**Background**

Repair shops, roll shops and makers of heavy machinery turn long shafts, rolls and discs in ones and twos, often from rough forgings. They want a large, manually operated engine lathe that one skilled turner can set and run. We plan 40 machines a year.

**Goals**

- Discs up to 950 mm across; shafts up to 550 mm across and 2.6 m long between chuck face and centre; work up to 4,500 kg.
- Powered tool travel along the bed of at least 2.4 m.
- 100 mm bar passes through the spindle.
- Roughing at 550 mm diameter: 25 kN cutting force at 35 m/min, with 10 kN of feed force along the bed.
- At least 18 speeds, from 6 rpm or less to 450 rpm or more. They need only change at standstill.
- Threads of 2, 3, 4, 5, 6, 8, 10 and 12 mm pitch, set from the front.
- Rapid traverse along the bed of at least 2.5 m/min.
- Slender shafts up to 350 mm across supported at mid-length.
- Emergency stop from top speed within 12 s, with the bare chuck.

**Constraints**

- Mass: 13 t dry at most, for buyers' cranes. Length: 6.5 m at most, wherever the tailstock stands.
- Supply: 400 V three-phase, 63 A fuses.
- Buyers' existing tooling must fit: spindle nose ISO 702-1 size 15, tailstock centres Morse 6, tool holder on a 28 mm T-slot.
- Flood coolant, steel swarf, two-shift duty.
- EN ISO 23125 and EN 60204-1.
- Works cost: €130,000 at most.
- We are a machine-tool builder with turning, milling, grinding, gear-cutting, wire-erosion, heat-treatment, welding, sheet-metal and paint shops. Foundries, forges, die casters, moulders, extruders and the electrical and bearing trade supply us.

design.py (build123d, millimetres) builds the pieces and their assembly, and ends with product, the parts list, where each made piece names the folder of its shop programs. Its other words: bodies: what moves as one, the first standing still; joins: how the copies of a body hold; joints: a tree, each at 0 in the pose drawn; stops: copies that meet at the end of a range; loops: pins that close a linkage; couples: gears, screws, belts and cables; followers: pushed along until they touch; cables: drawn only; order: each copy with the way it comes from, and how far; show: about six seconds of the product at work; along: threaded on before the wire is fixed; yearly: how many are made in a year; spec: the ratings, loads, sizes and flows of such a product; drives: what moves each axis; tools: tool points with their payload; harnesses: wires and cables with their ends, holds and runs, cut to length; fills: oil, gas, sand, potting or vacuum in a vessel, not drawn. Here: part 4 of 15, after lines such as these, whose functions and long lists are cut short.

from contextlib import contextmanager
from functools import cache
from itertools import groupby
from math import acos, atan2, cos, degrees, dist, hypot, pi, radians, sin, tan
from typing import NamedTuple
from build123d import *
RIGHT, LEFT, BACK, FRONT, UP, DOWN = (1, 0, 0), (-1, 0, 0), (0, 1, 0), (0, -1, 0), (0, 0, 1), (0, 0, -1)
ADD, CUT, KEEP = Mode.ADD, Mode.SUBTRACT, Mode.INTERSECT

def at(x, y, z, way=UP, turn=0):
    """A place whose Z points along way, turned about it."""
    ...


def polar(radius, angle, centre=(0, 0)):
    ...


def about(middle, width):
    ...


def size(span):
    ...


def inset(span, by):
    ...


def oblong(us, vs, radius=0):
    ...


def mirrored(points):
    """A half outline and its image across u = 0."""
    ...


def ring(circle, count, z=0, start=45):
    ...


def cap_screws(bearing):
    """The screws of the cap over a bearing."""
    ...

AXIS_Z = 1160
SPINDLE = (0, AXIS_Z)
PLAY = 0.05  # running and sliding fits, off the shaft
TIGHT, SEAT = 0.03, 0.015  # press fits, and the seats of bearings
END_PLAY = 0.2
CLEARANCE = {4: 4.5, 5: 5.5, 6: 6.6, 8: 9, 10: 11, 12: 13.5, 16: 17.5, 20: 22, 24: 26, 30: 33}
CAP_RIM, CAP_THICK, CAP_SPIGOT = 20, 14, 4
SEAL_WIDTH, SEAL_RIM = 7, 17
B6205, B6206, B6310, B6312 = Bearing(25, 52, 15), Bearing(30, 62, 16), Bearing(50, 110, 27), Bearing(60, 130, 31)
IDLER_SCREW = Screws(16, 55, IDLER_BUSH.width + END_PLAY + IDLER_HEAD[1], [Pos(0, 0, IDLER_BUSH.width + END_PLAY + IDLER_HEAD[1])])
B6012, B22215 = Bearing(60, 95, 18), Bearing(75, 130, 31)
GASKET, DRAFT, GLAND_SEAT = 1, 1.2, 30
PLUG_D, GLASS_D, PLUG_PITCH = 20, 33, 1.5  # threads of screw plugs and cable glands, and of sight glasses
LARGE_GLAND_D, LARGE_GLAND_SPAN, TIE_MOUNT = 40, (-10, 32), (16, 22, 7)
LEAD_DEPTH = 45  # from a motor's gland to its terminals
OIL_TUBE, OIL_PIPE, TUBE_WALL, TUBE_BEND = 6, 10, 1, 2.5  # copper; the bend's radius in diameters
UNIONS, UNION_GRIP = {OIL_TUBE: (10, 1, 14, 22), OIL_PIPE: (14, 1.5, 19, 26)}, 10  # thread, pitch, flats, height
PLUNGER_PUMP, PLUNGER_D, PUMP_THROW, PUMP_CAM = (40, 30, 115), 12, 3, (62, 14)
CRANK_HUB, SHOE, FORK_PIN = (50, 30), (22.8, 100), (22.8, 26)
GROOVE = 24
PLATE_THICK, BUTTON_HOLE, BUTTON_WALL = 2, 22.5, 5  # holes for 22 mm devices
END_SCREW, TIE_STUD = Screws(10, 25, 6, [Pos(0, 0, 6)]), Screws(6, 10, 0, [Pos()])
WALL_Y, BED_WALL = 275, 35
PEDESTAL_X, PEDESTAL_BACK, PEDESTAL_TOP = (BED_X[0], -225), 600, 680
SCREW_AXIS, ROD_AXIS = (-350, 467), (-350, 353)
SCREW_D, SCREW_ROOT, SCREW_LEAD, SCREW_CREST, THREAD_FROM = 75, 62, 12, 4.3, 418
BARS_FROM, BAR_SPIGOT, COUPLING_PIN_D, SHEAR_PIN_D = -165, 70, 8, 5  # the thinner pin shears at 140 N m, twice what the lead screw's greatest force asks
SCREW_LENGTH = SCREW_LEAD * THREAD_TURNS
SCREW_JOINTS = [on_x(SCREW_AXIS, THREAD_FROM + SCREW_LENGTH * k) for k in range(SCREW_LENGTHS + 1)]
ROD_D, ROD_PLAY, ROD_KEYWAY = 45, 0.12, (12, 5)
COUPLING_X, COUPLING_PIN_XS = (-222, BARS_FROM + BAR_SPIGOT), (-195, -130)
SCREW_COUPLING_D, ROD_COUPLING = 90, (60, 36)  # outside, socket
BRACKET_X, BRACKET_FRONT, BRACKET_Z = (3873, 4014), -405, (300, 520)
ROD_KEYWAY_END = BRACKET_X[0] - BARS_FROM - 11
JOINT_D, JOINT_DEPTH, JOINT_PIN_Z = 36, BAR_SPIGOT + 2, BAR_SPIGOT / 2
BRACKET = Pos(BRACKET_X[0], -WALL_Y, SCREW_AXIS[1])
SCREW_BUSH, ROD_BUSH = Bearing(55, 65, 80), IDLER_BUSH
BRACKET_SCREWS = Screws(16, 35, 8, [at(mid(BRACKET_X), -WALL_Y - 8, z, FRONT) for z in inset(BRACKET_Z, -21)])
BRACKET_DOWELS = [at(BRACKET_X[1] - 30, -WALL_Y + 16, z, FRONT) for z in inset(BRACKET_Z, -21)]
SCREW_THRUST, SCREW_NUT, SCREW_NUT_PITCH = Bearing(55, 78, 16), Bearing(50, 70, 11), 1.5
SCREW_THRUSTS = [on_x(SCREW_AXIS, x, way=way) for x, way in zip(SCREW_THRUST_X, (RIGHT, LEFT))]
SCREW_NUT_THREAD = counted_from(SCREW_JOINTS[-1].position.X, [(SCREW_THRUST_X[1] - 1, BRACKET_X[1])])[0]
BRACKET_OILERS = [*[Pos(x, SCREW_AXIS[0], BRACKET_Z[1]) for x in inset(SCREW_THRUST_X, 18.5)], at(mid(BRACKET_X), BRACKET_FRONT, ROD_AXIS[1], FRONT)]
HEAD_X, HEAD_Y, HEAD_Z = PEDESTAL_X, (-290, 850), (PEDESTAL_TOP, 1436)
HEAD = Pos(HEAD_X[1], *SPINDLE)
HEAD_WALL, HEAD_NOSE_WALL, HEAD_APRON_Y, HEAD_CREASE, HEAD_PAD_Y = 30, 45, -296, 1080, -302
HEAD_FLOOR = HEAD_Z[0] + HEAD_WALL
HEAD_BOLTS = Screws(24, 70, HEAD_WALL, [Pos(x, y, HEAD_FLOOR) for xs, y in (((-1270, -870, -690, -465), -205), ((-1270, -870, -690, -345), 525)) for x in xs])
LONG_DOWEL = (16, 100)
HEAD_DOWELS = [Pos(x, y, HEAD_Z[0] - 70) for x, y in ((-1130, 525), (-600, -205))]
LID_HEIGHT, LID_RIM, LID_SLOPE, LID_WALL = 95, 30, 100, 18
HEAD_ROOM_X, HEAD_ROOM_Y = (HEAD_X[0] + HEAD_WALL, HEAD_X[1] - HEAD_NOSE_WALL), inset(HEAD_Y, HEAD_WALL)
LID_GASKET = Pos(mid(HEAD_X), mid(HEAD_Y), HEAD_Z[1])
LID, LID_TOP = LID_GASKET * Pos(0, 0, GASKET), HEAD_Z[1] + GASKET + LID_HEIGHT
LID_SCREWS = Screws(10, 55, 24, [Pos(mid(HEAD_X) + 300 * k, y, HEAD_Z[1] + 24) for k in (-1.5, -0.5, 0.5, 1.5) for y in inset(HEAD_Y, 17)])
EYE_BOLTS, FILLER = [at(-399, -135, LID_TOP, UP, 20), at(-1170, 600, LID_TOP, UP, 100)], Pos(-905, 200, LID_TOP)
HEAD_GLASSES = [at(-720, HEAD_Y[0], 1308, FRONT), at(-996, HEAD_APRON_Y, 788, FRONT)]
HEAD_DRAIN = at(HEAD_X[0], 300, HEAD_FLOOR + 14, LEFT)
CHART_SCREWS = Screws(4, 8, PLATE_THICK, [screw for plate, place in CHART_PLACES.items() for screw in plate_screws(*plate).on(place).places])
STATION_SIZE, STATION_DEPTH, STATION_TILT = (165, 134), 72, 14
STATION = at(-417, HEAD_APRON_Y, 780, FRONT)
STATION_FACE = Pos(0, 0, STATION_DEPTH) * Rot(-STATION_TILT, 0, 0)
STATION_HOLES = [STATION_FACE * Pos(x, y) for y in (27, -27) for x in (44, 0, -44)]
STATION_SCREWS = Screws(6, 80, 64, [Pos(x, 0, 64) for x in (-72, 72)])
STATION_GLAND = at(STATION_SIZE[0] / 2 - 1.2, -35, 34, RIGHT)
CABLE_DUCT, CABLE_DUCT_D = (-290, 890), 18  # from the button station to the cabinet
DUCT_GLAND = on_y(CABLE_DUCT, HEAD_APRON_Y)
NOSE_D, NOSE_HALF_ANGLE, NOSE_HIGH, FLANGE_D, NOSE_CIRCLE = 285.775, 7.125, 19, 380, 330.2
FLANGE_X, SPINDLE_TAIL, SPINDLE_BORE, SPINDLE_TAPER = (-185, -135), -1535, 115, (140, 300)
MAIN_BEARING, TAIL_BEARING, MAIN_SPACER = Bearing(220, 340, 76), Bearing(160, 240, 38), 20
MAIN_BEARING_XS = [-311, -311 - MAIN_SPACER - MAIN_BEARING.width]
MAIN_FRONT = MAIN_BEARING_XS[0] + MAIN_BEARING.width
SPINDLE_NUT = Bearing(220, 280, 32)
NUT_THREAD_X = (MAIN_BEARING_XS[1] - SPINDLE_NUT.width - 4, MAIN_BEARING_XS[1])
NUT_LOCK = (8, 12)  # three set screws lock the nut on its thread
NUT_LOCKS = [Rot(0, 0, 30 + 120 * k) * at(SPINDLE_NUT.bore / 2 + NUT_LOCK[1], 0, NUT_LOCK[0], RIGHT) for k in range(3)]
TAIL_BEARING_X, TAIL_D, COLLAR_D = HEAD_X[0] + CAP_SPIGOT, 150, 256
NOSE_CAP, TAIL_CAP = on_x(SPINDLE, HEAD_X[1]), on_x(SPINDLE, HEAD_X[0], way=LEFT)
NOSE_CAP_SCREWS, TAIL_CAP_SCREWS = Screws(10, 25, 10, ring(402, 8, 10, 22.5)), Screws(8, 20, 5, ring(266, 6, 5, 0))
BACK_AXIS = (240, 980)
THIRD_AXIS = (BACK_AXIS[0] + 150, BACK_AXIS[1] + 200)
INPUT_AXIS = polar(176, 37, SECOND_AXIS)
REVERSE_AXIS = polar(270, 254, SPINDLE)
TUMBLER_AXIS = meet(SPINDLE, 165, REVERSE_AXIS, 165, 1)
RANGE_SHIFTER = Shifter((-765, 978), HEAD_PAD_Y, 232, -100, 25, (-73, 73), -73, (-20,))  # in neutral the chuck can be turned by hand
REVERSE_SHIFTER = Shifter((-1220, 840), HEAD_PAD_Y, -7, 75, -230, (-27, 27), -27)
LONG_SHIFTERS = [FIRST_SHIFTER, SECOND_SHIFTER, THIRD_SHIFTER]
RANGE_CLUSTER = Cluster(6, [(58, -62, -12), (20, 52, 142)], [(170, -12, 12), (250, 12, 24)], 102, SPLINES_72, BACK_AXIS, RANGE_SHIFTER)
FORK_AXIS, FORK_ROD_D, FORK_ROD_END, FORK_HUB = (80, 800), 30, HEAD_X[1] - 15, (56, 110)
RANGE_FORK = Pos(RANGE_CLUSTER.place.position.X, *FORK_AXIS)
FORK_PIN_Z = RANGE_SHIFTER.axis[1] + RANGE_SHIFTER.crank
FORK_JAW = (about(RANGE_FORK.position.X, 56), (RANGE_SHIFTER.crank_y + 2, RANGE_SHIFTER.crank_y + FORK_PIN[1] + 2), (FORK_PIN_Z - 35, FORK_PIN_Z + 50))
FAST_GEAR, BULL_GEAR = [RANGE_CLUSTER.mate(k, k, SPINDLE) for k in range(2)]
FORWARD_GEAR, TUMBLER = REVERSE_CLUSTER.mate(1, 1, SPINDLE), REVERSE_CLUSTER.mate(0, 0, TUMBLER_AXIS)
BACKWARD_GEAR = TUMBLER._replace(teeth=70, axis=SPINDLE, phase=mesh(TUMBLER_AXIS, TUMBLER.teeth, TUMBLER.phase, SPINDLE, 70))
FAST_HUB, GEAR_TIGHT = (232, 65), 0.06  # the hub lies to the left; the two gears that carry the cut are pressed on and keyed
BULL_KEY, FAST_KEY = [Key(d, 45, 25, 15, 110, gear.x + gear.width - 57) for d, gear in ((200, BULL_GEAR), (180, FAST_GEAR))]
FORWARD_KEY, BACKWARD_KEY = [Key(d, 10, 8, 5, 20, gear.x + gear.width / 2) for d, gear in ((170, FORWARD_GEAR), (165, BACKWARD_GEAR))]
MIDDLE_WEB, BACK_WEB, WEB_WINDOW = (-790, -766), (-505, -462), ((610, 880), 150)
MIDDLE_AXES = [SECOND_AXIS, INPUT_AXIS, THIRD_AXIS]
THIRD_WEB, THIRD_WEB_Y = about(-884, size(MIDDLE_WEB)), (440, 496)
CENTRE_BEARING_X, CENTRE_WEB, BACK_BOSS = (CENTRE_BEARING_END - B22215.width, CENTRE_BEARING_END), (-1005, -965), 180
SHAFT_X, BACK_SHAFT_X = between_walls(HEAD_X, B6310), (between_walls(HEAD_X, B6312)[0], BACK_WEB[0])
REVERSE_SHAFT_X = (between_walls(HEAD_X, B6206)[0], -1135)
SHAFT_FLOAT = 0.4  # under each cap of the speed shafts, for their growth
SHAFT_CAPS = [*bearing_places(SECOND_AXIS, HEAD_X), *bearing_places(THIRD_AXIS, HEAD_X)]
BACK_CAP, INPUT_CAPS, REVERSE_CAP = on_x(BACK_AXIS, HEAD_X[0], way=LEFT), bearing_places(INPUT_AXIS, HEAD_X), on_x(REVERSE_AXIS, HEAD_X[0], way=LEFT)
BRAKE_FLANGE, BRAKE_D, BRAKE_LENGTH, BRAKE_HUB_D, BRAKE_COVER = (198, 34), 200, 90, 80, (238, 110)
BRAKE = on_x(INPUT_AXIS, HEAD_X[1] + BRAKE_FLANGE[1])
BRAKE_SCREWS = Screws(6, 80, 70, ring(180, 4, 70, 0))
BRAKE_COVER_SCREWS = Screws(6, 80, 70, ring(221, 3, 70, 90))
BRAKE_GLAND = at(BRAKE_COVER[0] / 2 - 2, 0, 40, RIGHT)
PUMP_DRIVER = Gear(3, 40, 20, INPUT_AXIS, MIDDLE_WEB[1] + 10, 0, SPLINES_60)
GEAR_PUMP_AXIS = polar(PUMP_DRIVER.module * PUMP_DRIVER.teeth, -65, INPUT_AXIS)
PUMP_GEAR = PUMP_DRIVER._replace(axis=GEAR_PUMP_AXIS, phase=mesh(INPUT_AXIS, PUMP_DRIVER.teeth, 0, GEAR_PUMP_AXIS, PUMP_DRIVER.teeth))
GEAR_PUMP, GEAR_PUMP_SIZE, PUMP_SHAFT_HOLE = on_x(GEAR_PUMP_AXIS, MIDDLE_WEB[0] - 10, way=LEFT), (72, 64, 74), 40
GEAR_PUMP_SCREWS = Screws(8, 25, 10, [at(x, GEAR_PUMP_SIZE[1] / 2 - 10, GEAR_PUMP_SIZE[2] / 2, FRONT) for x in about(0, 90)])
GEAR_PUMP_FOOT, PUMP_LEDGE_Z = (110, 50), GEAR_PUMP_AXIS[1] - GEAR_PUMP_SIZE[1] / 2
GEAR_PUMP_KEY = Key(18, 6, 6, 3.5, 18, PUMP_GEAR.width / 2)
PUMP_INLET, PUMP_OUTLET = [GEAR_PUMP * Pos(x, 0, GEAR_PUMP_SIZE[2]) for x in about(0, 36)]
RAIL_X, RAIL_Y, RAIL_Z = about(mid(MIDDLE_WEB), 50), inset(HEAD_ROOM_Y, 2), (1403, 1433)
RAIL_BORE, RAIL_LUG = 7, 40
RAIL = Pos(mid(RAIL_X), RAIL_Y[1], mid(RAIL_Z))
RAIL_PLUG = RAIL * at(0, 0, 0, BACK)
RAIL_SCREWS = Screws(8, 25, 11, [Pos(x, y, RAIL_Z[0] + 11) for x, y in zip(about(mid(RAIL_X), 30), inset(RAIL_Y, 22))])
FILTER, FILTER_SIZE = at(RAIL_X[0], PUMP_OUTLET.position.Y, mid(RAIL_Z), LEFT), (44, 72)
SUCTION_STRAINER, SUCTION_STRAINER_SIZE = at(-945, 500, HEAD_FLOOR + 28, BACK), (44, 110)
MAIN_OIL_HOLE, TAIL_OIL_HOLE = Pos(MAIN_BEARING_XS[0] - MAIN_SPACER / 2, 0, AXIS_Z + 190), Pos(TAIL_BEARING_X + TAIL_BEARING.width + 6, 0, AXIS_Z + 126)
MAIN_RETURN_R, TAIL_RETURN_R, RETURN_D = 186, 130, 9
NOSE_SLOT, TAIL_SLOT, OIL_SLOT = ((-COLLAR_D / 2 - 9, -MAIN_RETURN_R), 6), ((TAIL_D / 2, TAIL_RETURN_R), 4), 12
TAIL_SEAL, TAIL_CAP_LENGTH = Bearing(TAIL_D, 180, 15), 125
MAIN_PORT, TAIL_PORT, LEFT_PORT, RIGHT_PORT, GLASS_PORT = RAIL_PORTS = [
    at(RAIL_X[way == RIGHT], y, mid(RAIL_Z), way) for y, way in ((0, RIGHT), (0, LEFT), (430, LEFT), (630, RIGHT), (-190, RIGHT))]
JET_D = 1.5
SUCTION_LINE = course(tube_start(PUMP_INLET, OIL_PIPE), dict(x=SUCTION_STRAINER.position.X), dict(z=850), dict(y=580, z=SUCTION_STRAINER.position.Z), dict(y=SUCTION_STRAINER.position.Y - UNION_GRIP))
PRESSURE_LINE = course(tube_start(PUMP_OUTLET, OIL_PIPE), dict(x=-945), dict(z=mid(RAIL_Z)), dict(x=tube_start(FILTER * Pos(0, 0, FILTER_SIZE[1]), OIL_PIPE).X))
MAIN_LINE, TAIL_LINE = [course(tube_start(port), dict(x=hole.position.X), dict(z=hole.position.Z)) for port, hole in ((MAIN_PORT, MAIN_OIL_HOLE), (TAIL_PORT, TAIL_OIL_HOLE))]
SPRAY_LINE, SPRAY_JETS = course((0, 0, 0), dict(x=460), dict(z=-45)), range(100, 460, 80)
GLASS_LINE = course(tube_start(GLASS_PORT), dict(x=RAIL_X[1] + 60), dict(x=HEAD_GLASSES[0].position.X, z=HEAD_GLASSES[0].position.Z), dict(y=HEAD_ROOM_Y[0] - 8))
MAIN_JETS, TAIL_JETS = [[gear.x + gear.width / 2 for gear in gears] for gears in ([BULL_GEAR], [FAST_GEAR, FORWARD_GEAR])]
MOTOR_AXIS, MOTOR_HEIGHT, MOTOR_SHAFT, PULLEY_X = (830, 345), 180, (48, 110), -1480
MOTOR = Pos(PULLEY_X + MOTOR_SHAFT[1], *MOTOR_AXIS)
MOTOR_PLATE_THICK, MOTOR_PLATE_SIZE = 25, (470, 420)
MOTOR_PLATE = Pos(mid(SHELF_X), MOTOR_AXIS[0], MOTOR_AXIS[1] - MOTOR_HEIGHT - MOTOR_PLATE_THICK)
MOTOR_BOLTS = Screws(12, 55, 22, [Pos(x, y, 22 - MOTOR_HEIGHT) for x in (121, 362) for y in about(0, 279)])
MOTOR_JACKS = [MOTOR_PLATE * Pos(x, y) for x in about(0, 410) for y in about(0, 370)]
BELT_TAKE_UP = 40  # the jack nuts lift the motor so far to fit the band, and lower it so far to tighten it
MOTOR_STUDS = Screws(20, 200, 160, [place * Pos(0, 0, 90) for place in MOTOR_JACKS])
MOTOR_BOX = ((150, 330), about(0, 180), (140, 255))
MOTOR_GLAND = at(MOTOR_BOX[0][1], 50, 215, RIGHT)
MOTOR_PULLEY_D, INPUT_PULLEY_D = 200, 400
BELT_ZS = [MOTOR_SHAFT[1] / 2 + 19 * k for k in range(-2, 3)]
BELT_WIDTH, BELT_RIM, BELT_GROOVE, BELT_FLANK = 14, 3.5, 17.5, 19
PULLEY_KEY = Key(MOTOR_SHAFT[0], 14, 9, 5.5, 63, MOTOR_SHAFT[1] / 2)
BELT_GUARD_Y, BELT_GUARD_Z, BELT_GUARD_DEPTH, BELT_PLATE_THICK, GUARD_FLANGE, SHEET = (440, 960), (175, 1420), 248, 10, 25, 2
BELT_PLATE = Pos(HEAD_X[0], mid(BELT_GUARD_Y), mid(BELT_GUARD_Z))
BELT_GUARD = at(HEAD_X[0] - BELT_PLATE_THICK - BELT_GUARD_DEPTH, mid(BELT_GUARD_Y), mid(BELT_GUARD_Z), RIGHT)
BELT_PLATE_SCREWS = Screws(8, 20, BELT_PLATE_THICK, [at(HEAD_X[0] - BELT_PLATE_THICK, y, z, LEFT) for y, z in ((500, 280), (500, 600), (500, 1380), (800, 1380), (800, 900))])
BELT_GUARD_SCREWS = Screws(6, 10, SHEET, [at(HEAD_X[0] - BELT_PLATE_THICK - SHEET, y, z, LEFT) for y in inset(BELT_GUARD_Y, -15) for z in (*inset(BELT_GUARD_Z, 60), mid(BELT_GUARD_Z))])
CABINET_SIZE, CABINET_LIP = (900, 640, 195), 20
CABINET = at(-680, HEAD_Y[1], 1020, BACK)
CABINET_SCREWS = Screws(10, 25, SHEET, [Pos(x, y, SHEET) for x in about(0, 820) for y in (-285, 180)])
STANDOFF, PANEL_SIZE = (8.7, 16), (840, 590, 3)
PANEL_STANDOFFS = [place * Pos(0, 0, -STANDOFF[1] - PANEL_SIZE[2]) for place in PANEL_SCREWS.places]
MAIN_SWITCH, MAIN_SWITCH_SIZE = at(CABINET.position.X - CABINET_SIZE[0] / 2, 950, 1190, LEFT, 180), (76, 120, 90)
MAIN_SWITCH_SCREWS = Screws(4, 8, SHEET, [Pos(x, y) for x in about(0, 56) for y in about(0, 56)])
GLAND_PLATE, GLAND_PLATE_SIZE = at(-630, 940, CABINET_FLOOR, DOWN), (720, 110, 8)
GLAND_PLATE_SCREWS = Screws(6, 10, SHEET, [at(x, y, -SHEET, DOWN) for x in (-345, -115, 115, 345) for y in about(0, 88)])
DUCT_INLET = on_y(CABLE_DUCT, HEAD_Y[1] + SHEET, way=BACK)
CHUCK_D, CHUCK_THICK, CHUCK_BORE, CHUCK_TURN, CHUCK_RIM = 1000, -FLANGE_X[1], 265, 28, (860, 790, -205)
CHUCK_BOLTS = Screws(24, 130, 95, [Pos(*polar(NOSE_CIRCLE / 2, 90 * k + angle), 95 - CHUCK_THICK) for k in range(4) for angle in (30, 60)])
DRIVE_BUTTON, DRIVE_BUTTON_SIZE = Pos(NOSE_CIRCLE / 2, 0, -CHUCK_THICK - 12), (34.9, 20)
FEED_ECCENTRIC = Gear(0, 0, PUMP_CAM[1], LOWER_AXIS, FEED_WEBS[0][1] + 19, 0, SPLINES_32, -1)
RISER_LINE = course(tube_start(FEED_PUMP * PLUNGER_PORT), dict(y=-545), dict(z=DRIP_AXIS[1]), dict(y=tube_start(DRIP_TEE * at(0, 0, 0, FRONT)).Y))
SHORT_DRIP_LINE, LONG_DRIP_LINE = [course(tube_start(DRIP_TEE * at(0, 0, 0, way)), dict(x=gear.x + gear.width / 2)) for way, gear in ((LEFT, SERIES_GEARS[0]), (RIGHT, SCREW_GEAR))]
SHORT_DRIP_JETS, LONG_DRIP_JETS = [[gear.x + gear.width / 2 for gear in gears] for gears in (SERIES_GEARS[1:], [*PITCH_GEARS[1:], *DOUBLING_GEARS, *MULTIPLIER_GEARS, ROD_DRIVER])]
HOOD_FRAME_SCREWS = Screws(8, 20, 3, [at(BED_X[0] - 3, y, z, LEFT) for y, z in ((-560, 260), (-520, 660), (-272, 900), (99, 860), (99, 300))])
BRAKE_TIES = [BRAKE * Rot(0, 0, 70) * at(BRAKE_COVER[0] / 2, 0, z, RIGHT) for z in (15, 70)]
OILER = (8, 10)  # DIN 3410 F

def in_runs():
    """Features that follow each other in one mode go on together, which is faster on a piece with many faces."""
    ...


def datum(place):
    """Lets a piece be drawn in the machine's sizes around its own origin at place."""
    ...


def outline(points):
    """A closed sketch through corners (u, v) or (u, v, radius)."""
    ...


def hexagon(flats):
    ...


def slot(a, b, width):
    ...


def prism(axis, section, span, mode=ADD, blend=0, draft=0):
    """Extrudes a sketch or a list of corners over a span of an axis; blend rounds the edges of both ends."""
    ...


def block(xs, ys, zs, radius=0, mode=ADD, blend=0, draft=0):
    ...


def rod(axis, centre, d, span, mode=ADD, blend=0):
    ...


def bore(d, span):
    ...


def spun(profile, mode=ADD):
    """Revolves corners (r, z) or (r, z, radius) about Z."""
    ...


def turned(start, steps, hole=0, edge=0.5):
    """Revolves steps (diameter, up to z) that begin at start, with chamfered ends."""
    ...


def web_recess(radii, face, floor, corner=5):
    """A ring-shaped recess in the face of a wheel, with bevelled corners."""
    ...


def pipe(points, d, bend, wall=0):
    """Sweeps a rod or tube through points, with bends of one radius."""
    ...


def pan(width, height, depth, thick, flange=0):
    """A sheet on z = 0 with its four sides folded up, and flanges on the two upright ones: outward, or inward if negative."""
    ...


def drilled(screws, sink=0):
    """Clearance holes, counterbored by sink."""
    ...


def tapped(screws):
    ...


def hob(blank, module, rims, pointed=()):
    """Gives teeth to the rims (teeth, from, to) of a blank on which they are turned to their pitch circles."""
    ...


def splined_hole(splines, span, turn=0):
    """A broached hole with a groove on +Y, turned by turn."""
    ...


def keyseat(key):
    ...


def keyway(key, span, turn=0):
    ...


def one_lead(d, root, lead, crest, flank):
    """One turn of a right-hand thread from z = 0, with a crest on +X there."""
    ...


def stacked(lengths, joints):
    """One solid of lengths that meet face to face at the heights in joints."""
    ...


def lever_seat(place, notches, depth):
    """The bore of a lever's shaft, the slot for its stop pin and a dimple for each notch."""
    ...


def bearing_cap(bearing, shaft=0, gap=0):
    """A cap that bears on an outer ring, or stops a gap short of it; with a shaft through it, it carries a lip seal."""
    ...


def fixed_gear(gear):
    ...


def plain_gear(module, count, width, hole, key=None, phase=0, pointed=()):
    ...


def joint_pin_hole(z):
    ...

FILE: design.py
def joint_spigot(z):
    radius, end = (JOINT_D + TIGHT) / 2, z + BAR_SPIGOT
    spun([(0, z), (radius, z), (radius, end - 2), (radius - 1, end), (0, end)])
    joint_pin_hole(z)


def joint_socket():
    spun([(0, 0), (JOINT_D / 2 + 1, 0), (JOINT_D / 2, 1), (JOINT_D / 2, JOINT_DEPTH), (0, JOINT_DEPTH)], CUT)
    joint_pin_hole(0)


def make_lead_screw():
    """A length of Tr 75 x 12, along Z from its socket to its spigot; its whole turns carry the thread on across each joint."""
    zs, ends = range(0, SCREW_LENGTH, SCREW_LEAD), JOINT_DEPTH // SCREW_LEAD + 1
    turns = [Pos(0, 0, z) * one_lead(SCREW_D, SCREW_ROOT, SCREW_LEAD, SCREW_CREST, 15) for z in zs]
    with BuildPart() as socket:
        add(stacked(turns[:ends], zs[1:ends]).fix(), clean=False)
        joint_socket()
    with BuildPart() as spigot:
        add(turns[-1], clean=False)
        joint_spigot(SCREW_LENGTH)
    with BuildPart() as part:
        add(stacked([socket.part, *turns[ends:-1], spigot.part], zs[ends:]).fix(), clean=False)
    return part.part


def make_lead_screw_journal():
    """It runs in the end bracket, and carries the two lock nuts."""
    shoulder, (start, end) = BRACKET_X[0] - SCREW_JOINTS[-1].position.X, SCREW_NUT_THREAD
    with BuildPart() as part:
        turned(0, [(SCREW_D, shoulder), (SCREW_BUSH.bore - PLAY, start - 3), (SCREW_NUT.bore - 2.4, start), (SCREW_NUT.bore, end)], edge=1)
        joint_socket()
    return part.part

def make_feed_rod():
    shoulder = BRACKET_X[0] - BARS_FROM - 1
    with BuildPart() as part:
        turned(0, [(ROD_COUPLING[1] - PLAY, BAR_SPIGOT), (ROD_D - ROD_PLAY, shoulder), (ROD_BUSH.bore - PLAY, shoulder + size(BRACKET_X))], edge=1)
        block((ROD_D / 2 - ROD_KEYWAY[1], ROD_D), about(0, ROD_KEYWAY[0]), (0, ROD_KEYWAY_END), mode=CUT)
        rod("y", (0, COUPLING_PIN_XS[1] - BARS_FROM), COUPLING_PIN_D, about(0, ROD_D), CUT)
    return part.part


def make_end_bracket():
    low, high = BRACKET_Z
    foot = -WALL_Y - 24
    with BuildPart() as part, in_runs(), datum(BRACKET):
        prism("x", [(-WALL_Y, low - 42), (foot, low - 42), (foot, low, 5), (BRACKET_FRONT, low, 20), (BRACKET_FRONT, high, 20), (foot, high, 5), (foot, high + 42), (-WALL_Y, high + 42)], BRACKET_X)
        rod("x", SCREW_AXIS, SCREW_BUSH.outside, BRACKET_X, CUT)
        rod("x", ROD_AXIS, ROD_BUSH.outside, BRACKET_X, CUT)
        with Locations(*SCREW_THRUSTS):
            bore(SCREW_THRUST.outside, (-size(BRACKET_X), SCREW_THRUST.width))
        with Locations(*BRACKET_OILERS):
            bore(OILER[0], (-OILER[1], 0))
            bore(4, (-32, 0))
        drilled(BRACKET_SCREWS, 20)
        with Locations(*BRACKET_DOWELS):
            bore(12, (0, 45))
    return part.part


# ---------------------------------------------------------------- Headstock


def make_headstock():
    (front, back), (bottom, top), wall = HEAD_Y, HEAD_Z, HEAD_WALL
    room_x, knee, web_boss = HEAD_ROOM_X, 800, 124
    post_y = RANGE_SHIFTER.crank_y - CRANK_HUB[1]
    with BuildPart() as part, in_runs(), datum(HEAD):
        prism("x", [(HEAD_APRON_Y, bottom), (PEDESTAL_BACK, bottom), (back, knee, 20), (back, top), (front, top), (front, HEAD_CREASE + 8), (HEAD_APRON_Y, HEAD_CREASE)], HEAD_X)
        block(HEAD_X, (HEAD_APRON_Y, back), HEAD_Z, 18, KEEP)
        prism("x", [(front + wall, HEAD_FLOOR, 15), (PEDESTAL_BACK - 7, HEAD_FLOOR), (back - wall, knee + 19, 15), (back - wall, top), (front + wall, top)], room_x, CUT)
        # Bosses, ribs and posts inside
        rod("x", SPINDLE, 410, (MAIN_BEARING_XS[1] - 20, room_x[1]))
        block((MAIN_BEARING_XS[1] - 10, room_x[1]), about(0, 30), (HEAD_FLOOR, AXIS_Z))
        block((MAIN_BEARING_XS[1] - 10, room_x[1]), (front + wall, 0), about(AXIS_Z, 30))
        rod("x", SPINDLE, 280, (room_x[0], TAIL_OIL_HOLE.position.X + 6))
        rod("x", BACK_AXIS, 170, (room_x[0], BACK_SHAFT_X[0]))
        rod("x", TUMBLER_AXIS, 60, (room_x[0], TUMBLER.x))
        prism("x", slot(REVERSE_AXIS, (REVERSE_AXIS[0], HEAD_FLOOR + 25), 100), (REVERSE_SHAFT_X[1], REVERSE_SHAFT_X[1] + 35))
        prism("y", slot(RANGE_SHIFTER.axis, (RANGE_SHIFTER.axis[0], HEAD_FLOOR + 5), 60), (post_y - 40, post_y))
        web_top = THIRD_AXIS[1] + web_boss / 2
        prism("x", [(440, HEAD_FLOOR - 5), (PEDESTAL_BACK, HEAD_FLOOR - 5), (back - 20, knee + 10), (back - 20, web_top), (THIRD_AXIS[0], web_top), polar(web_boss / 2, 240, THIRD_AXIS), (440, 1075, 60)], MIDDLE_WEB)
        for xs in (MIDDLE_WEB, THIRD_WEB):
            rod("x", THIRD_AXIS, web_boss, xs)
        prism("x", [(THIRD_WEB_Y[0], HEAD_FLOOR - 5), (THIRD_WEB_Y[1], HEAD_FLOOR - 5), (THIRD_WEB_Y[1], web_top, 40), (THIRD_AXIS[0], web_top), polar(web_boss / 2, 240, THIRD_AXIS), (THIRD_WEB_Y[0], 1075, 60)], THIRD_WEB)
        block((THIRD_WEB[1], MIDDLE_WEB[0]), (THIRD_WEB_Y[1] - size(THIRD_WEB), THIRD_WEB_Y[1]), (HEAD_FLOOR, THIRD_AXIS[1]))
        rod("x", *WEB_WINDOW, MIDDLE_WEB, CUT)
        pump_x = GEAR_PUMP.position.X - GEAR_PUMP_SIZE[2] / 2
        block((pump_x - 30, MIDDLE_WEB[0]), (GEAR_PUMP_AXIS[0] - 60, back - wall), (PUMP_LEDGE_Z - 30, PUMP_LEDGE_Z - 6))
        block(about(pump_x, GEAR_PUMP_FOOT[1]), about(GEAR_PUMP_AXIS[0], GEAR_PUMP_FOOT[0]), (PUMP_LEDGE_Z - 6, PUMP_LEDGE_Z))
        rod("x", BACK_AXIS, BACK_BOSS, BACK_WEB)
        block(inset(BACK_WEB, 6), about(BACK_AXIS[0], 170), (HEAD_FLOOR, BACK_AXIS[1]))
        rod("x", BACK_AXIS, BACK_BOSS, CENTRE_WEB)
        prism("x", [(BACK_AXIS[0] + u, z) for u, z in mirrored([(125, HEAD_FLOOR), (85, BACK_AXIS[1])])], inset(CENTRE_WEB, 3))
        prism("y", [(BACK_WEB[1] - 6, HEAD_FLOOR), (BACK_WEB[1] + 120, HEAD_FLOOR), (BACK_WEB[1] - 6, BACK_AXIS[1] - 100)], about(BACK_AXIS[0], 22))
        prism("y", slot(CABLE_DUCT, (room_x[1], CABLE_DUCT[1]), 40), HEAD_ROOM_Y)
        for ys in ((HEAD_ROOM_Y[0], HEAD_ROOM_Y[0] + RAIL_LUG), (HEAD_ROOM_Y[1] - RAIL_LUG, HEAD_ROOM_Y[1])):
            block(inset(RAIL_X, -3), ys, (RAIL_Z[0] - 36, RAIL_Z[0]))
        # Pads on the front
        for shifter in (*LONG_SHIFTERS, REVERSE_SHIFTER):
            x, z = shifter.axis
            prism("y", oblong(about(x, 104), (z - 52, z + 62), 30), (HEAD_PAD_Y, front))
        rod("y", RANGE_SHIFTER.axis, 156, (HEAD_PAD_Y, front))
        prism("y", oblong(about(RANGE_SHIFTER.axis[0] - 15, 136), (712, 848), 10), (HEAD_PAD_Y - 4, front))
        # Bores
        rod("x", SPINDLE, MAIN_BEARING.outside, (MAIN_BEARING_XS[1], HEAD_X[1]), CUT)
        rod("x", SPINDLE, MAIN_BEARING.outside - 30, (MAIN_BEARING_XS[1] - 20, HEAD_X[1]), CUT)
        rod("x", SPINDLE, TAIL_BEARING.outside, (HEAD_X[0], TAIL_BEARING_X + TAIL_BEARING.width + SHAFT_FLOAT), CUT)
        rod("x", SPINDLE, TAIL_BEARING.outside - 20, HEAD_X, CUT)
        rod("x", THIRD_AXIS, B6012.outside, THIRD_WEB, CUT)
        for axis in MIDDLE_AXES:
            rod("x", axis, B6012.outside, MIDDLE_WEB, CUT)
            for xs in ((HEAD_X[0], room_x[0]), (room_x[1], HEAD_X[1])):
                rod("x", axis, B6310.outside, xs, CUT)
        rod("x", BACK_AXIS, B6312.outside, (HEAD_X[0], BACK_WEB[0] + B6312.width), CUT)
        rod("x", BACK_AXIS, B6312.outside - 16, BACK_WEB, CUT)
        rod("x", GEAR_PUMP_AXIS, PUMP_SHAFT_HOLE, MIDDLE_WEB, CUT)
        rod("x", FORK_AXIS, FORK_ROD_D, (HEAD_X[0], FORK_ROD_END + 1), CUT)
        rod("x", REVERSE_AXIS, B6206.outside, (HEAD_X[0], REVERSE_SHAFT_X[1] + B6206.width), CUT)
        rod("x", REVERSE_AXIS, B6206.outside - 10, (HEAD_X[0], REVERSE_SHAFT_X[1] + 35), CUT)
        for shifter in LONG_SHIFTERS:
            lever_seat(shifter.place, shifter.notches, back - HEAD_PAD_Y)
            rod("y", shifter.axis, 36, (back - 10 - END_PLAY, back), CUT)
        for shifter in (RANGE_SHIFTER, REVERSE_SHIFTER):
            lever_seat(shifter.place, shifter.notches, shifter.crank_y - HEAD_PAD_Y)
        with Locations(*HEAD_GLASSES):
            bore(GLASS_D, (-40, 0))
        with Locations(HEAD_DRAIN):
            bore(20, (-wall, 0))
        with Locations(*HEAD_DOWELS):
            bore(LONG_DOWEL[0], (60, LONG_DOWEL[1]))
        # Oil holes, the returns from under the two caps, and the cable duct
        with Locations(MAIN_OIL_HOLE, TAIL_OIL_HOLE):
            bore(OIL_TUBE + 0.2, (-25, 25))
        rod("x", (0, AXIS_Z - MAIN_RETURN_R), RETURN_D, (MAIN_BEARING_XS[1] - 20, HEAD_X[1]), CUT)
        rod("x", (0, AXIS_Z - TAIL_RETURN_R), RETURN_D, (HEAD_X[0], TAIL_OIL_HOLE.position.X + 6), CUT)
        rod("y", CABLE_DUCT, CABLE_DUCT_D, (HEAD_APRON_Y, back), CUT)
        with Locations(DUCT_GLAND, DUCT_INLET):
            bore(PLUG_D, (-16, 0))
        drilled(HEAD_BOLTS)
        for screws in (LID_SCREWS, NOSE_CAP_SCREWS.on(NOSE_CAP), TAIL_CAP_SCREWS.on(TAIL_CAP), cap_screws(B6310).on(*SHAFT_CAPS, *INPUT_CAPS), cap_screws(B6312).on(BACK_CAP),
                       cap_screws(B6206).on(REVERSE_CAP), IDLER_SCREW._replace(length=90).on(TUMBLER.place), CHART_SCREWS, STATION_SCREWS.on(STATION), HOOD_FRAME_SCREWS, BELT_PLATE_SCREWS, CABINET_SCREWS.on(CABINET),
                       GEAR_PUMP_SCREWS.on(GEAR_PUMP), RAIL_SCREWS):
            tapped(screws)
    return part.part


def hipped(length, width, rise, run, eaves, blend):
    """A block whose four sides slope in over run to a flat top."""
    with BuildPart() as roof:
        for axis, across, along, mode in (("y", length, width, ADD), ("x", width, length, KEEP)):
            prism(axis, mirrored([(across / 2, 0), (across / 2, eaves), (across / 2 - run, rise, blend)]), about(0, along), mode)
    return roof.part


def make_headstock_lid():
    """A hipped crown that stands a little inside its rim."""
    length, width, ledge = size(HEAD_X) + 8, size(HEAD_Y) + 8, 8
    with BuildPart() as part:
        add(hipped(length - 2 * ledge, width - 2 * ledge, LID_HEIGHT, LID_SLOPE, LID_RIM, 110))
        block(about(0, length - 2 * ledge), about(0, width - 2 * ledge), (0, LID_HEIGHT), 16, KEEP)
        prism("z", oblong(about(0, length), about(0, width), 22), (0, LID_RIM), blend=4)
        add(hipped(size(HEAD_X) - 2 * HEAD_WALL - 4, size(HEAD_Y) - 2 * HEAD_WALL - 4, LID_HEIGHT - LID_WALL, LID_SLOPE - 24, LID_RIM + 2, 96), mode=CUT)
        with datum(LID):
            with Locations(*EYE_BOLTS):
                rod("z", (0, 0), 44, (-40, 0))
                bore(16, (-34, 0))
            with Locations(FILLER):
                bore(48, (-LID_WALL, 0))
            drilled(LID_SCREWS, LID_HEIGHT)
    return part.part


def make_lid_gasket():
    with BuildPart() as part, datum(LID_GASKET):
        zs = (HEAD_Z[1], HEAD_Z[1] + GASKET)
        block(HEAD_X, HEAD_Y, zs, 18)
        block(HEAD_ROOM_X, HEAD_ROOM_Y, zs, 5, CUT)
        drilled(LID_SCREWS)
    return part.part


@cache
def make_filler_cap():
    with BuildPart() as part:
        turned(-12, [(48, 0), (58, 12), (76, 26)], edge=2)
    return part.part


@cache
def make_drain_plug():
    with BuildPart() as part:
        turned(-14, [(20, 0), (26, 4)])
        prism("z", hexagon(10), (-4, 4), CUT)
    return part.part


def make_spindle():
    """Along Z, with z = 0 in the plane of the chuck's face."""
    nose_x = FLANGE_X[1] + NOSE_HIGH
    seats = []
    for key, gear, hub, tight in ((BACKWARD_KEY, BACKWARD_GEAR, 0, TIGHT), (FORWARD_KEY, FORWARD_GEAR, 0, TIGHT), (FAST_KEY, FAST_GEAR, FAST_HUB[1], GEAR_TIGHT), (BULL_KEY, BULL_GEAR, 0, GEAR_TIGHT)):
        seats += [(key.d - 1, gear.x - hub), (key.d + tight, gear.x + gear.width)]
    mouth, depth = SPINDLE_TAPER
    with BuildPart() as part, in_runs():
        turned(SPINDLE_TAIL, [(TAIL_D, TAIL_BEARING_X - 2), (TAIL_BEARING.bore + SEAT, TAIL_BEARING_X + TAIL_BEARING.width), *seats, (212, NUT_THREAD_X[0]), (SPINDLE_NUT.bore, NUT_THREAD_X[1]), (214, NUT_THREAD_X[1] + 7),
                              (MAIN_BEARING.bore + SEAT, MAIN_FRONT), (COLLAR_D, FLANGE_X[0]), (FLANGE_D, FLANGE_X[1])], edge=2)
        spun([(0, FLANGE_X[1]), (NOSE_D / 2, FLANGE_X[1]), (NOSE_D / 2 - NOSE_HIGH * tan(radians(NOSE_HALF_ANGLE)), nose_x), (0, nose_x)])
        spun([(0, SPINDLE_TAIL), (SPINDLE_BORE / 2, SPINDLE_TAIL), (SPINDLE_BORE / 2, nose_x - depth), (mouth / 2 - depth / 40, nose_x - depth), (mouth / 2, nose_x), (0, nose_x)], CUT)
        for key in (BACKWARD_KEY, FORWARD_KEY, FAST_KEY, BULL_KEY):
            keyseat(key)
        with Locations(Rot(0, 0, CHUCK_TURN)):
            with Locations(*ring(NOSE_CIRCLE, 12, start=0)[1:]):
                bore(CHUCK_BOLTS.d, FLANGE_X)
            with Locations(DRIVE_BUTTON):
                bore(DRIVE_BUTTON_SIZE[0] - TIGHT, (0, DRIVE_BUTTON_SIZE[1]))
    return part.part


def make_spindle_nut():
    with BuildPart() as part:
        turned(0, [(SPINDLE_NUT.outside, SPINDLE_NUT.width - 6), (250, SPINDLE_NUT.width)], SPINDLE_NUT.bore)
        with PolarLocations(SPINDLE_NUT.outside / 2, 4):
            block(about(0, 20), about(0, 20), (0, SPINDLE_NUT.width), mode=CUT)
        with Locations(*NUT_LOCKS):
            bore(NUT_LOCK[0], (-NUT_LOCK[1] - 1, SPINDLE_NUT.width))
    return part.part


def make_main_bearing_spacer():
    """Oil runs round its groove and through four holes to the two bearings."""
    d, hole = MAIN_BEARING.outside - 0.2, MAIN_BEARING.outside - 30
    with BuildPart() as part:
        turned(0, [(d, MAIN_SPACER / 2 - 5), (d - 8, MAIN_SPACER / 2 + 5), (d, MAIN_SPACER)], hole)
        for axis in "xy":
            rod(axis, (0, MAIN_SPACER / 2), OIL_TUBE, about(0, d), CUT)
    return part.part


def make_nose_cap():
    """Clamps the outer rings; its grooves throw the oil back."""
    with BuildPart() as part:
        turned(MAIN_FRONT - HEAD_X[1], [(MAIN_BEARING.outside - PLAY, 0), (426, 28)], COLLAR_D + 1, 1)
        bore(MAIN_BEARING.outside - 30, (MAIN_FRONT - HEAD_X[1], -2))
        for z in (6, 17):
            bore(COLLAR_D + 12, about(z, 5))
        prism("z", slot(*[(0, y) for y in NOSE_SLOT[0]], OIL_SLOT), (MAIN_FRONT - HEAD_X[1], NOSE_SLOT[1]), CUT)
        drilled(NOSE_CAP_SCREWS, 20)
    return part.part


def make_tail_cap():
    with BuildPart() as part:
        turned(-CAP_SPIGOT, [(TAIL_BEARING.outside - PLAY, 0), (290, CAP_THICK), (194, TAIL_CAP_LENGTH)], TAIL_D + 16, 1)
        bore(TAIL_BEARING.outside - 20, (-CAP_SPIGOT, 0))
        bore(TAIL_SEAL.outside, (TAIL_CAP_LENGTH - TAIL_SEAL.width, TAIL_CAP_LENGTH))
        prism("z", slot(*[(0, y) for y in TAIL_SLOT[0]], OIL_SLOT), (-CAP_SPIGOT, TAIL_SLOT[1]), CUT)
        drilled(TAIL_CAP_SCREWS, CAP_THICK)
    return part.part


def make_bull_gear():
    gear, web = BULL_GEAR, 40
    with BuildPart() as part:
        rod("z", (0, 0), gear.module * gear.teeth, (0, gear.width))
        bore(BULL_KEY.d, (0, gear.width))
        keyway(BULL_KEY, (0, gear.width), -gear.phase)
        for face, floor in zip((0, gear.width), about(gear.width / 2, web)):
            web_recess((140, 205), face, floor)
        with Locations(*ring(345, 4)):
            bore(40, (0, gear.width))
        hob(part, gear.module, [(gear.teeth, 0, gear.width)], gear.pointed)
    return part.part


def make_range_fork():
    x, (hub_d, hub_length), (jaw_x, jaw_y, jaw_z) = RANGE_FORK.position.X, FORK_HUB, FORK_JAW
    with BuildPart() as part, datum(RANGE_FORK):
        prism("x", [(jaw_y[1] + 12, jaw_z[1], 10), (jaw_y[1] - 2, jaw_z[1]), (jaw_y[0], jaw_z[1] - 15), (jaw_y[0], FORK_AXIS[1], 15), polar(24, -60, FORK_AXIS), (*polar(130, 260, BACK_AXIS), 10), BACK_AXIS, (*polar(130, 182, BACK_AXIS), 10)], about(x, GROOVE - 2 * END_PLAY))
        rod("x", BACK_AXIS, RANGE_CLUSTER.collars[0][0] + 4, about(x, GROOVE), CUT)
        prism("y", oblong(jaw_x, jaw_z, 8), jaw_y)
        prism("y", slot((x, FORK_PIN_Z - 2), (x, jaw_z[1] + 10), FORK_PIN[0] + 2 * PLAY), jaw_y, CUT)
        rod("x", FORK_AXIS, hub_d, about(x, hub_length))
        rod("x", FORK_AXIS, FORK_ROD_D, about(x, hub_length), CUT)
    return part.part


def make_fork_rod():
    with BuildPart() as part:
        turned(0, [(FORK_ROD_D + TIGHT, HEAD_WALL), (FORK_ROD_D - PLAY, FORK_ROD_END - HEAD_X[0])], edge=1)
    return part.part


def make_brake_flange():
    with BuildPart() as part:
        add(bearing_cap(B6310, MOTOR_SHAFT[0], SHAFT_FLOAT))
        rim, seal, step, face = B6310.outside / 2 + CAP_RIM - 2, (MOTOR_SHAFT[0] + SEAL_RIM) / 2, CAP_THICK + 2, BRAKE_FLANGE[1]
        spun([(rim, 0), (BRAKE_FLANGE[0] / 2, 0), (BRAKE_FLANGE[0] / 2, step), (BRAKE_COVER[0] / 2, step), (BRAKE_COVER[0] / 2, face), (seal, face), (seal, CAP_THICK), (rim, CAP_THICK)])
        drilled(cap_screws(B6310), face)
        tapped(BRAKE_SCREWS._replace(length=85).on(Pos(0, 0, face)))
        tapped(BRAKE_COVER_SCREWS._replace(length=85).on(Pos(0, 0, face)))
    return part.part


def make_brake_body():
    with BuildPart() as part:
        turned(0, [(BRAKE_D, BRAKE_LENGTH)], BRAKE_HUB_D + 2 * PLAY, 1)
        drilled(BRAKE_SCREWS, BRAKE_LENGTH)
    return part.part


def keyed_hub(d, length, key):
    with BuildPart() as part:
        turned(0, [(d, length)], key.d)
        keyway(key, (0, length))
    return part.part


def make_brake_cover():
    d, length = BRAKE_COVER
    with BuildPart() as part:
        spun([(BRAKE_D / 2 + 3, 0), (d / 2, 0), (d / 2, length, 6), (0, length), (0, length - 8), (BRAKE_D / 2 + 3, length - 8, 3)])
        drilled(BRAKE_COVER_SCREWS, length)
        with datum(BRAKE):
            tapped(TIE_STUD.on(*BRAKE_TIES))
        with Locations(BRAKE_GLAND):
            bore(PLUG_D, (-18, 0))
            block(about(0, 60), (-16, length), (0, 5), mode=CUT)
    return part.part


def make_button_station():
    (width, height), wall = STATION_SIZE, BUTTON_WALL
    with BuildPart() as room:
        block(about(0, width - 2 * wall), about(0, height - 2 * wall), (0, 2 * STATION_DEPTH), 6, draft=DRAFT)
        with Locations(STATION_FACE):
            block(about(0, 300), about(0, 300), (-wall, 200), mode=CUT)
        fillet(room.faces().sort_by(Axis.Z)[-1].edges(), 3)
        for place in STATION_SCREWS.places:
            prism("z", slot((place.position.X, 0), (1.2 * place.position.X, 0), 16), (0, 2 * STATION_DEPTH), CUT, draft=-DRAFT)
    with BuildPart() as part:
        block(about(0, width), about(0, height), (0, 2 * STATION_DEPTH), 11, draft=DRAFT)
        with Locations(STATION_FACE):
            block(about(0, 300), about(0, 300), (0, 200), mode=CUT)
        add(room.part, mode=CUT)
        with Locations(*STATION_HOLES):
            bore(BUTTON_HOLE, (-wall - 1, 1))
        with Locations(STATION_GLAND):
            bore(PLUG_D, (-wall, 0))
            bore(GLAND_SEAT, (0, wall))
        drilled(STATION_SCREWS, 30)
    return part.part


# ---------------------------------------------------------------- Oil circuit


def make_gear_pump():
    width, height, length = GEAR_PUMP_SIZE
    with BuildPart() as part, in_runs():
        block(about(0, width), about(0, height), (0, length), 16)
        block(about(0, GEAR_PUMP_FOOT[0]), (height / 2 - GEAR_PUMP_SCREWS.grip, height / 2), about(length / 2, GEAR_PUMP_FOOT[1]))
        bore(GEAR_PUMP_KEY.d + 4 + 2 * PLAY, (0, 30))
        drilled(GEAR_PUMP_SCREWS)
        block(about(0, 52), about(0, 26), (length - 36, length - 16), 12, CUT)
        with datum(GEAR_PUMP), Locations(PUMP_INLET, PUMP_OUTLET):
            bore(UNIONS[OIL_PIPE][0], (-12, 0))
            bore(OIL_PIPE - 2 * TUBE_WALL, (-20, 0))
    return part.part


def make_gear_pump_shaft():
    with BuildPart() as part:
        turned(GEAR_PUMP.position.X - 29 - PUMP_GEAR.x, [(GEAR_PUMP_KEY.d + 4, 0), (GEAR_PUMP_KEY.d + TIGHT, PUMP_GEAR.width)])
        keyseat(GEAR_PUMP_KEY)
    return part.part


def make_oil_filter():
    d, length = FILTER_SIZE
    with BuildPart() as part:
        turned(-10, [(UNIONS[OIL_PIPE][0], 4), (d, length)], OIL_PIPE - 2 * TUBE_WALL, 1)
        prism("z", hexagon(24), (0, 8))
        bore(OIL_PIPE - 2 * TUBE_WALL, (0, 8))
        bore(d - 6, (12, length - 14))
        bore(UNIONS[OIL_PIPE][0], (length - 12, length))
    return part.part


def make_suction_strainer():
    d, length = SUCTION_STRAINER_SIZE
    with BuildPart() as part:
        turned(-length, [(d, -20), (16, -1)], edge=2)
        prism("z", hexagon(UNIONS[OIL_PIPE][2]), (-UNION_GRIP - 2, 0))
        bore(OIL_PIPE, (-UNION_GRIP, 0))
        bore(OIL_PIPE - 2 * TUBE_WALL, (-30, 0))
        bore(d - 4, (4 - length, -24))
        with PolarLocations(d / 2, 12):
            block(about(0, 8), about(0, 2), (10 - length, -30), mode=CUT)
    return part.part


def make_oil_rail():
    with BuildPart() as part, in_runs(), datum(RAIL):
        block(RAIL_X, RAIL_Y, RAIL_Z)
        with Locations(RAIL_PLUG):
            bore(RAIL_BORE, (GLASS_PORT.position.Y - 10 - RAIL_Y[1], 0))
            bore(8, (-16, 0))
        for ports, d in ((RAIL_PORTS, OIL_TUBE), ([FILTER], OIL_PIPE)):
            with Locations(*ports):
                bore(UNIONS[d][0], (-12, 0))
                bore(min(d - 2 * TUBE_WALL, RAIL_BORE - 2), (-size(RAIL_X) / 2, 0))
        drilled(RAIL_SCREWS, size(RAIL_Z))
    return part.part


def oil_tube(points, d=OIL_TUBE, jets=()):
    """A copper tube from its first corner, with jets that point down at these places along X."""
    start = Vector(points[0])
    with BuildPart() as part, in_runs():
        pipe([Vector(point) - start for point in points], d, TUBE_BEND * d, TUBE_WALL)
        for x in jets:
            rod("z", (x - start.X, 0), JET_D, (-d, 0), CUT)
    return part.part


def make_suction_pipe():
    return oil_tube(SUCTION_LINE, OIL_PIPE)


def make_pressure_pipe():
    return oil_tube(PRESSURE_LINE, OIL_PIPE)


def make_main_bearing_tube():
    return oil_tube(MAIN_LINE, jets=MAIN_JETS)


def make_tail_bearing_tube():
    return oil_tube(TAIL_LINE, jets=TAIL_JETS)


@cache
def make_spray_tube():
    return oil_tube(SPRAY_LINE, jets=SPRAY_JETS)


def make_sight_glass_tube():
    return oil_tube(GLASS_LINE)


def make_feed_oil_riser():
    return oil_tube(RISER_LINE)

def make_short_drip_tube():
    return oil_tube(SHORT_DRIP_LINE, jets=SHORT_DRIP_JETS)


def make_long_drip_tube():
    return oil_tube(LONG_DRIP_LINE, jets=LONG_DRIP_JETS)


def make_pump_driver():
    return fixed_gear(PUMP_DRIVER)


def make_pump_gear():
    return plain_gear(*PUMP_GEAR[:3], GEAR_PUMP_KEY.d, GEAR_PUMP_KEY, PUMP_GEAR.phase)


def make_pump_eccentric():
    hub = FEED_ECCENTRIC
    span = (-hub.splines.hub_length, hub.width)
    with BuildPart() as part:
        rod("z", (0, 0), hub.splines.hub_d, span)
        rod("z", (0, PUMP_THROW), PUMP_CAM[0], (0, hub.width))
        rod("y", (0, hub.screw_z), hub.splines.screw, (0, hub.splines.hub_d), CUT)
        splined_hole(hub.splines, span)
    return part.part


# ---------------------------------------------------------------- Main drive and cabinet


def make_main_motor():
    """IEC 180M on feet, with its origin at the shaft's shoulder."""
    with BuildPart() as part, in_runs():
        with Locations(at(0, 0, 0, RIGHT)):
            spun([(0, 1), (55, 1), (60, 45), (140, 58), (150, 70), (150, 450), (175, 450), (175, 550), (145, 580), (0, 580)])
            with Locations(*[Rot(0, 0, angle) for angle in range(-30, 211, 15)]):
                block((145, 176), about(0, 6), (85, 450))
            bore(MOTOR_SHAFT[0] + 7 + 2 * PLAY, (0, 60))
        for side in (-1, 1):
            prism("x", [(side * y, z - MOTOR_HEIGHT) for y, z in ((85, 0), (165, 0), (165, 22), (118, 22), (105, 85), (85, 85))], (90, 395))
        block(*MOTOR_BOX, 12)
        with Locations(MOTOR_GLAND):
            bore(LARGE_GLAND_D, (-LEAD_DEPTH, 0))
        drilled(MOTOR_BOLTS)
    return part.part


def make_main_motor_shaft():
    d, length = MOTOR_SHAFT
    with BuildPart() as part:
        turned(0, [(d, length), (d + 7, length + 60)], edge=1)
        keyseat(PULLEY_KEY)
        tapped(END_SCREW.on(at(0, 0, 0, DOWN)))
    return part.part


def belt_vees(pitch_r, depth):
    """The corners (r, z) of five SPB grooves or belts, down to depth under the rim."""
    lean = tan(radians(BELT_FLANK))
    top, foot = BELT_WIDTH / 2 + BELT_RIM * lean, BELT_WIDTH / 2 - (depth - BELT_RIM) * lean
    rim = pitch_r + BELT_RIM
    return [corner for z in BELT_ZS for corner in ((rim, z - top), (rim - depth, z - foot), (rim - depth, z + foot), (rim, z + top))]


def pulley(pitch_d, web=0):
    (hole, width), rim = MOTOR_SHAFT, pitch_d / 2 + BELT_RIM
    with BuildPart() as part:
        spun([(hole / 2, 0), (rim, 0), *belt_vees(pitch_d / 2, BELT_GROOVE), (rim, width), (hole / 2, width)])
        for face, floor in zip((0, width), about(width / 2, web)) if web else ():
            web_recess((hole - 2, rim - 32), face, floor)
        keyway(PULLEY_KEY, (0, width))
    return part.part


def make_belt():
    """Round the input pulley at the origin and the motor's pulley on +X."""
    big, small, gap = INPUT_PULLEY_D / 2, MOTOR_PULLEY_D / 2, dist(INPUT_AXIS, MOTOR_AXIS)
    leave = degrees(acos((big - small) / gap))

    def section(pitch_r):
        vees = belt_vees(pitch_r, 13)
        return Plane.XZ * outline([*vees, (vees[-1][0] + 3, vees[-1][1]), (vees[0][0] + 3, vees[0][1])])

    with BuildPart() as part:
        revolve(Rot(0, 0, leave) * section(big), Axis.Z, 360 - 2 * leave)
        for side in (1, -1):
            extrude(Rot(0, 0, side * leave) * section(big), gap * sin(radians(leave)), dir=(*polar(1, side * (leave - 90)), 0))
        revolve(Pos(gap, 0) * Rot(0, 0, -leave) * section(small), Axis((gap, 0, 0), UP), 2 * leave)
    return part.part


def make_motor_plate():
    with BuildPart() as part:
        block(about(0, MOTOR_PLATE_SIZE[0]), about(0, MOTOR_PLATE_SIZE[1]), (0, MOTOR_PLATE_THICK), 15)
        with datum(MOTOR_PLATE):
            tapped(MOTOR_BOLTS.on(MOTOR))
            with Locations(*MOTOR_JACKS):
                bore(CLEARANCE[MOTOR_STUDS.d], (0, MOTOR_PLATE_THICK))
    return part.part


def make_belt_guard_plate():
    span = (HEAD_X[0] - BELT_PLATE_THICK, HEAD_X[0])
    with BuildPart() as part, in_runs(), datum(BELT_PLATE):
        prism("x", oblong(inset(BELT_GUARD_Y, -GUARD_FLANGE), BELT_GUARD_Z, 8), span)
        for axis in MIDDLE_AXES:
            rod("x", axis, B6310.outside + 2 * CAP_RIM + 4, span, CUT)
        prism("x", slot(*[(MOTOR_AXIS[0], z) for z in about(MOTOR_AXIS[1], 2 * BELT_TAKE_UP)], 140), span, CUT)
        drilled(BELT_PLATE_SCREWS)
        tapped(BELT_GUARD_SCREWS)
    return part.part


def make_belt_guard():
    with BuildPart() as part:
        pan(size(BELT_GUARD_Y), size(BELT_GUARD_Z), BELT_GUARD_DEPTH, SHEET, GUARD_FLANGE)
        with datum(BELT_GUARD):
            block((HEAD_X[0] - CAP_THICK - 2, HEAD_X[0]), about(THIRD_AXIS[0], 160), about(THIRD_AXIS[1], 156), mode=CUT)
            drilled(BELT_GUARD_SCREWS)
    return part.part


def make_cabinet():
    with BuildPart() as part, in_runs():
        pan(*CABINET_SIZE, SHEET, -CABINET_LIP)
        drilled(CABINET_SCREWS)
        with datum(CABINET):
            with Locations(*PANEL_STANDOFFS):
                bore(STANDOFF[0], (0, SHEET))
            with Locations(DUCT_INLET):
                bore(PLUG_D + 0.5, (-SHEET, 0))
            with Locations(MAIN_SWITCH):
                bore(BUTTON_HOLE, (-SHEET, 0))
                drilled(MAIN_SWITCH_SCREWS)
            with Locations(GLAND_PLATE):
                block(about(0, GLAND_PLATE_SIZE[0] - 60), about(0, GLAND_PLATE_SIZE[1] - 46), (-SHEET, 0), 10, CUT)
                drilled(GLAND_PLATE_SCREWS)
    return part.part


def make_cabinet_corner():
    """A square bar that fills the gap between two folded sides, and is welded tight to both."""
    with BuildPart() as part:
        block(about(0, 2 * SHEET), about(0, 2 * SHEET), (0, CABINET_SIZE[2]))
    return part.part
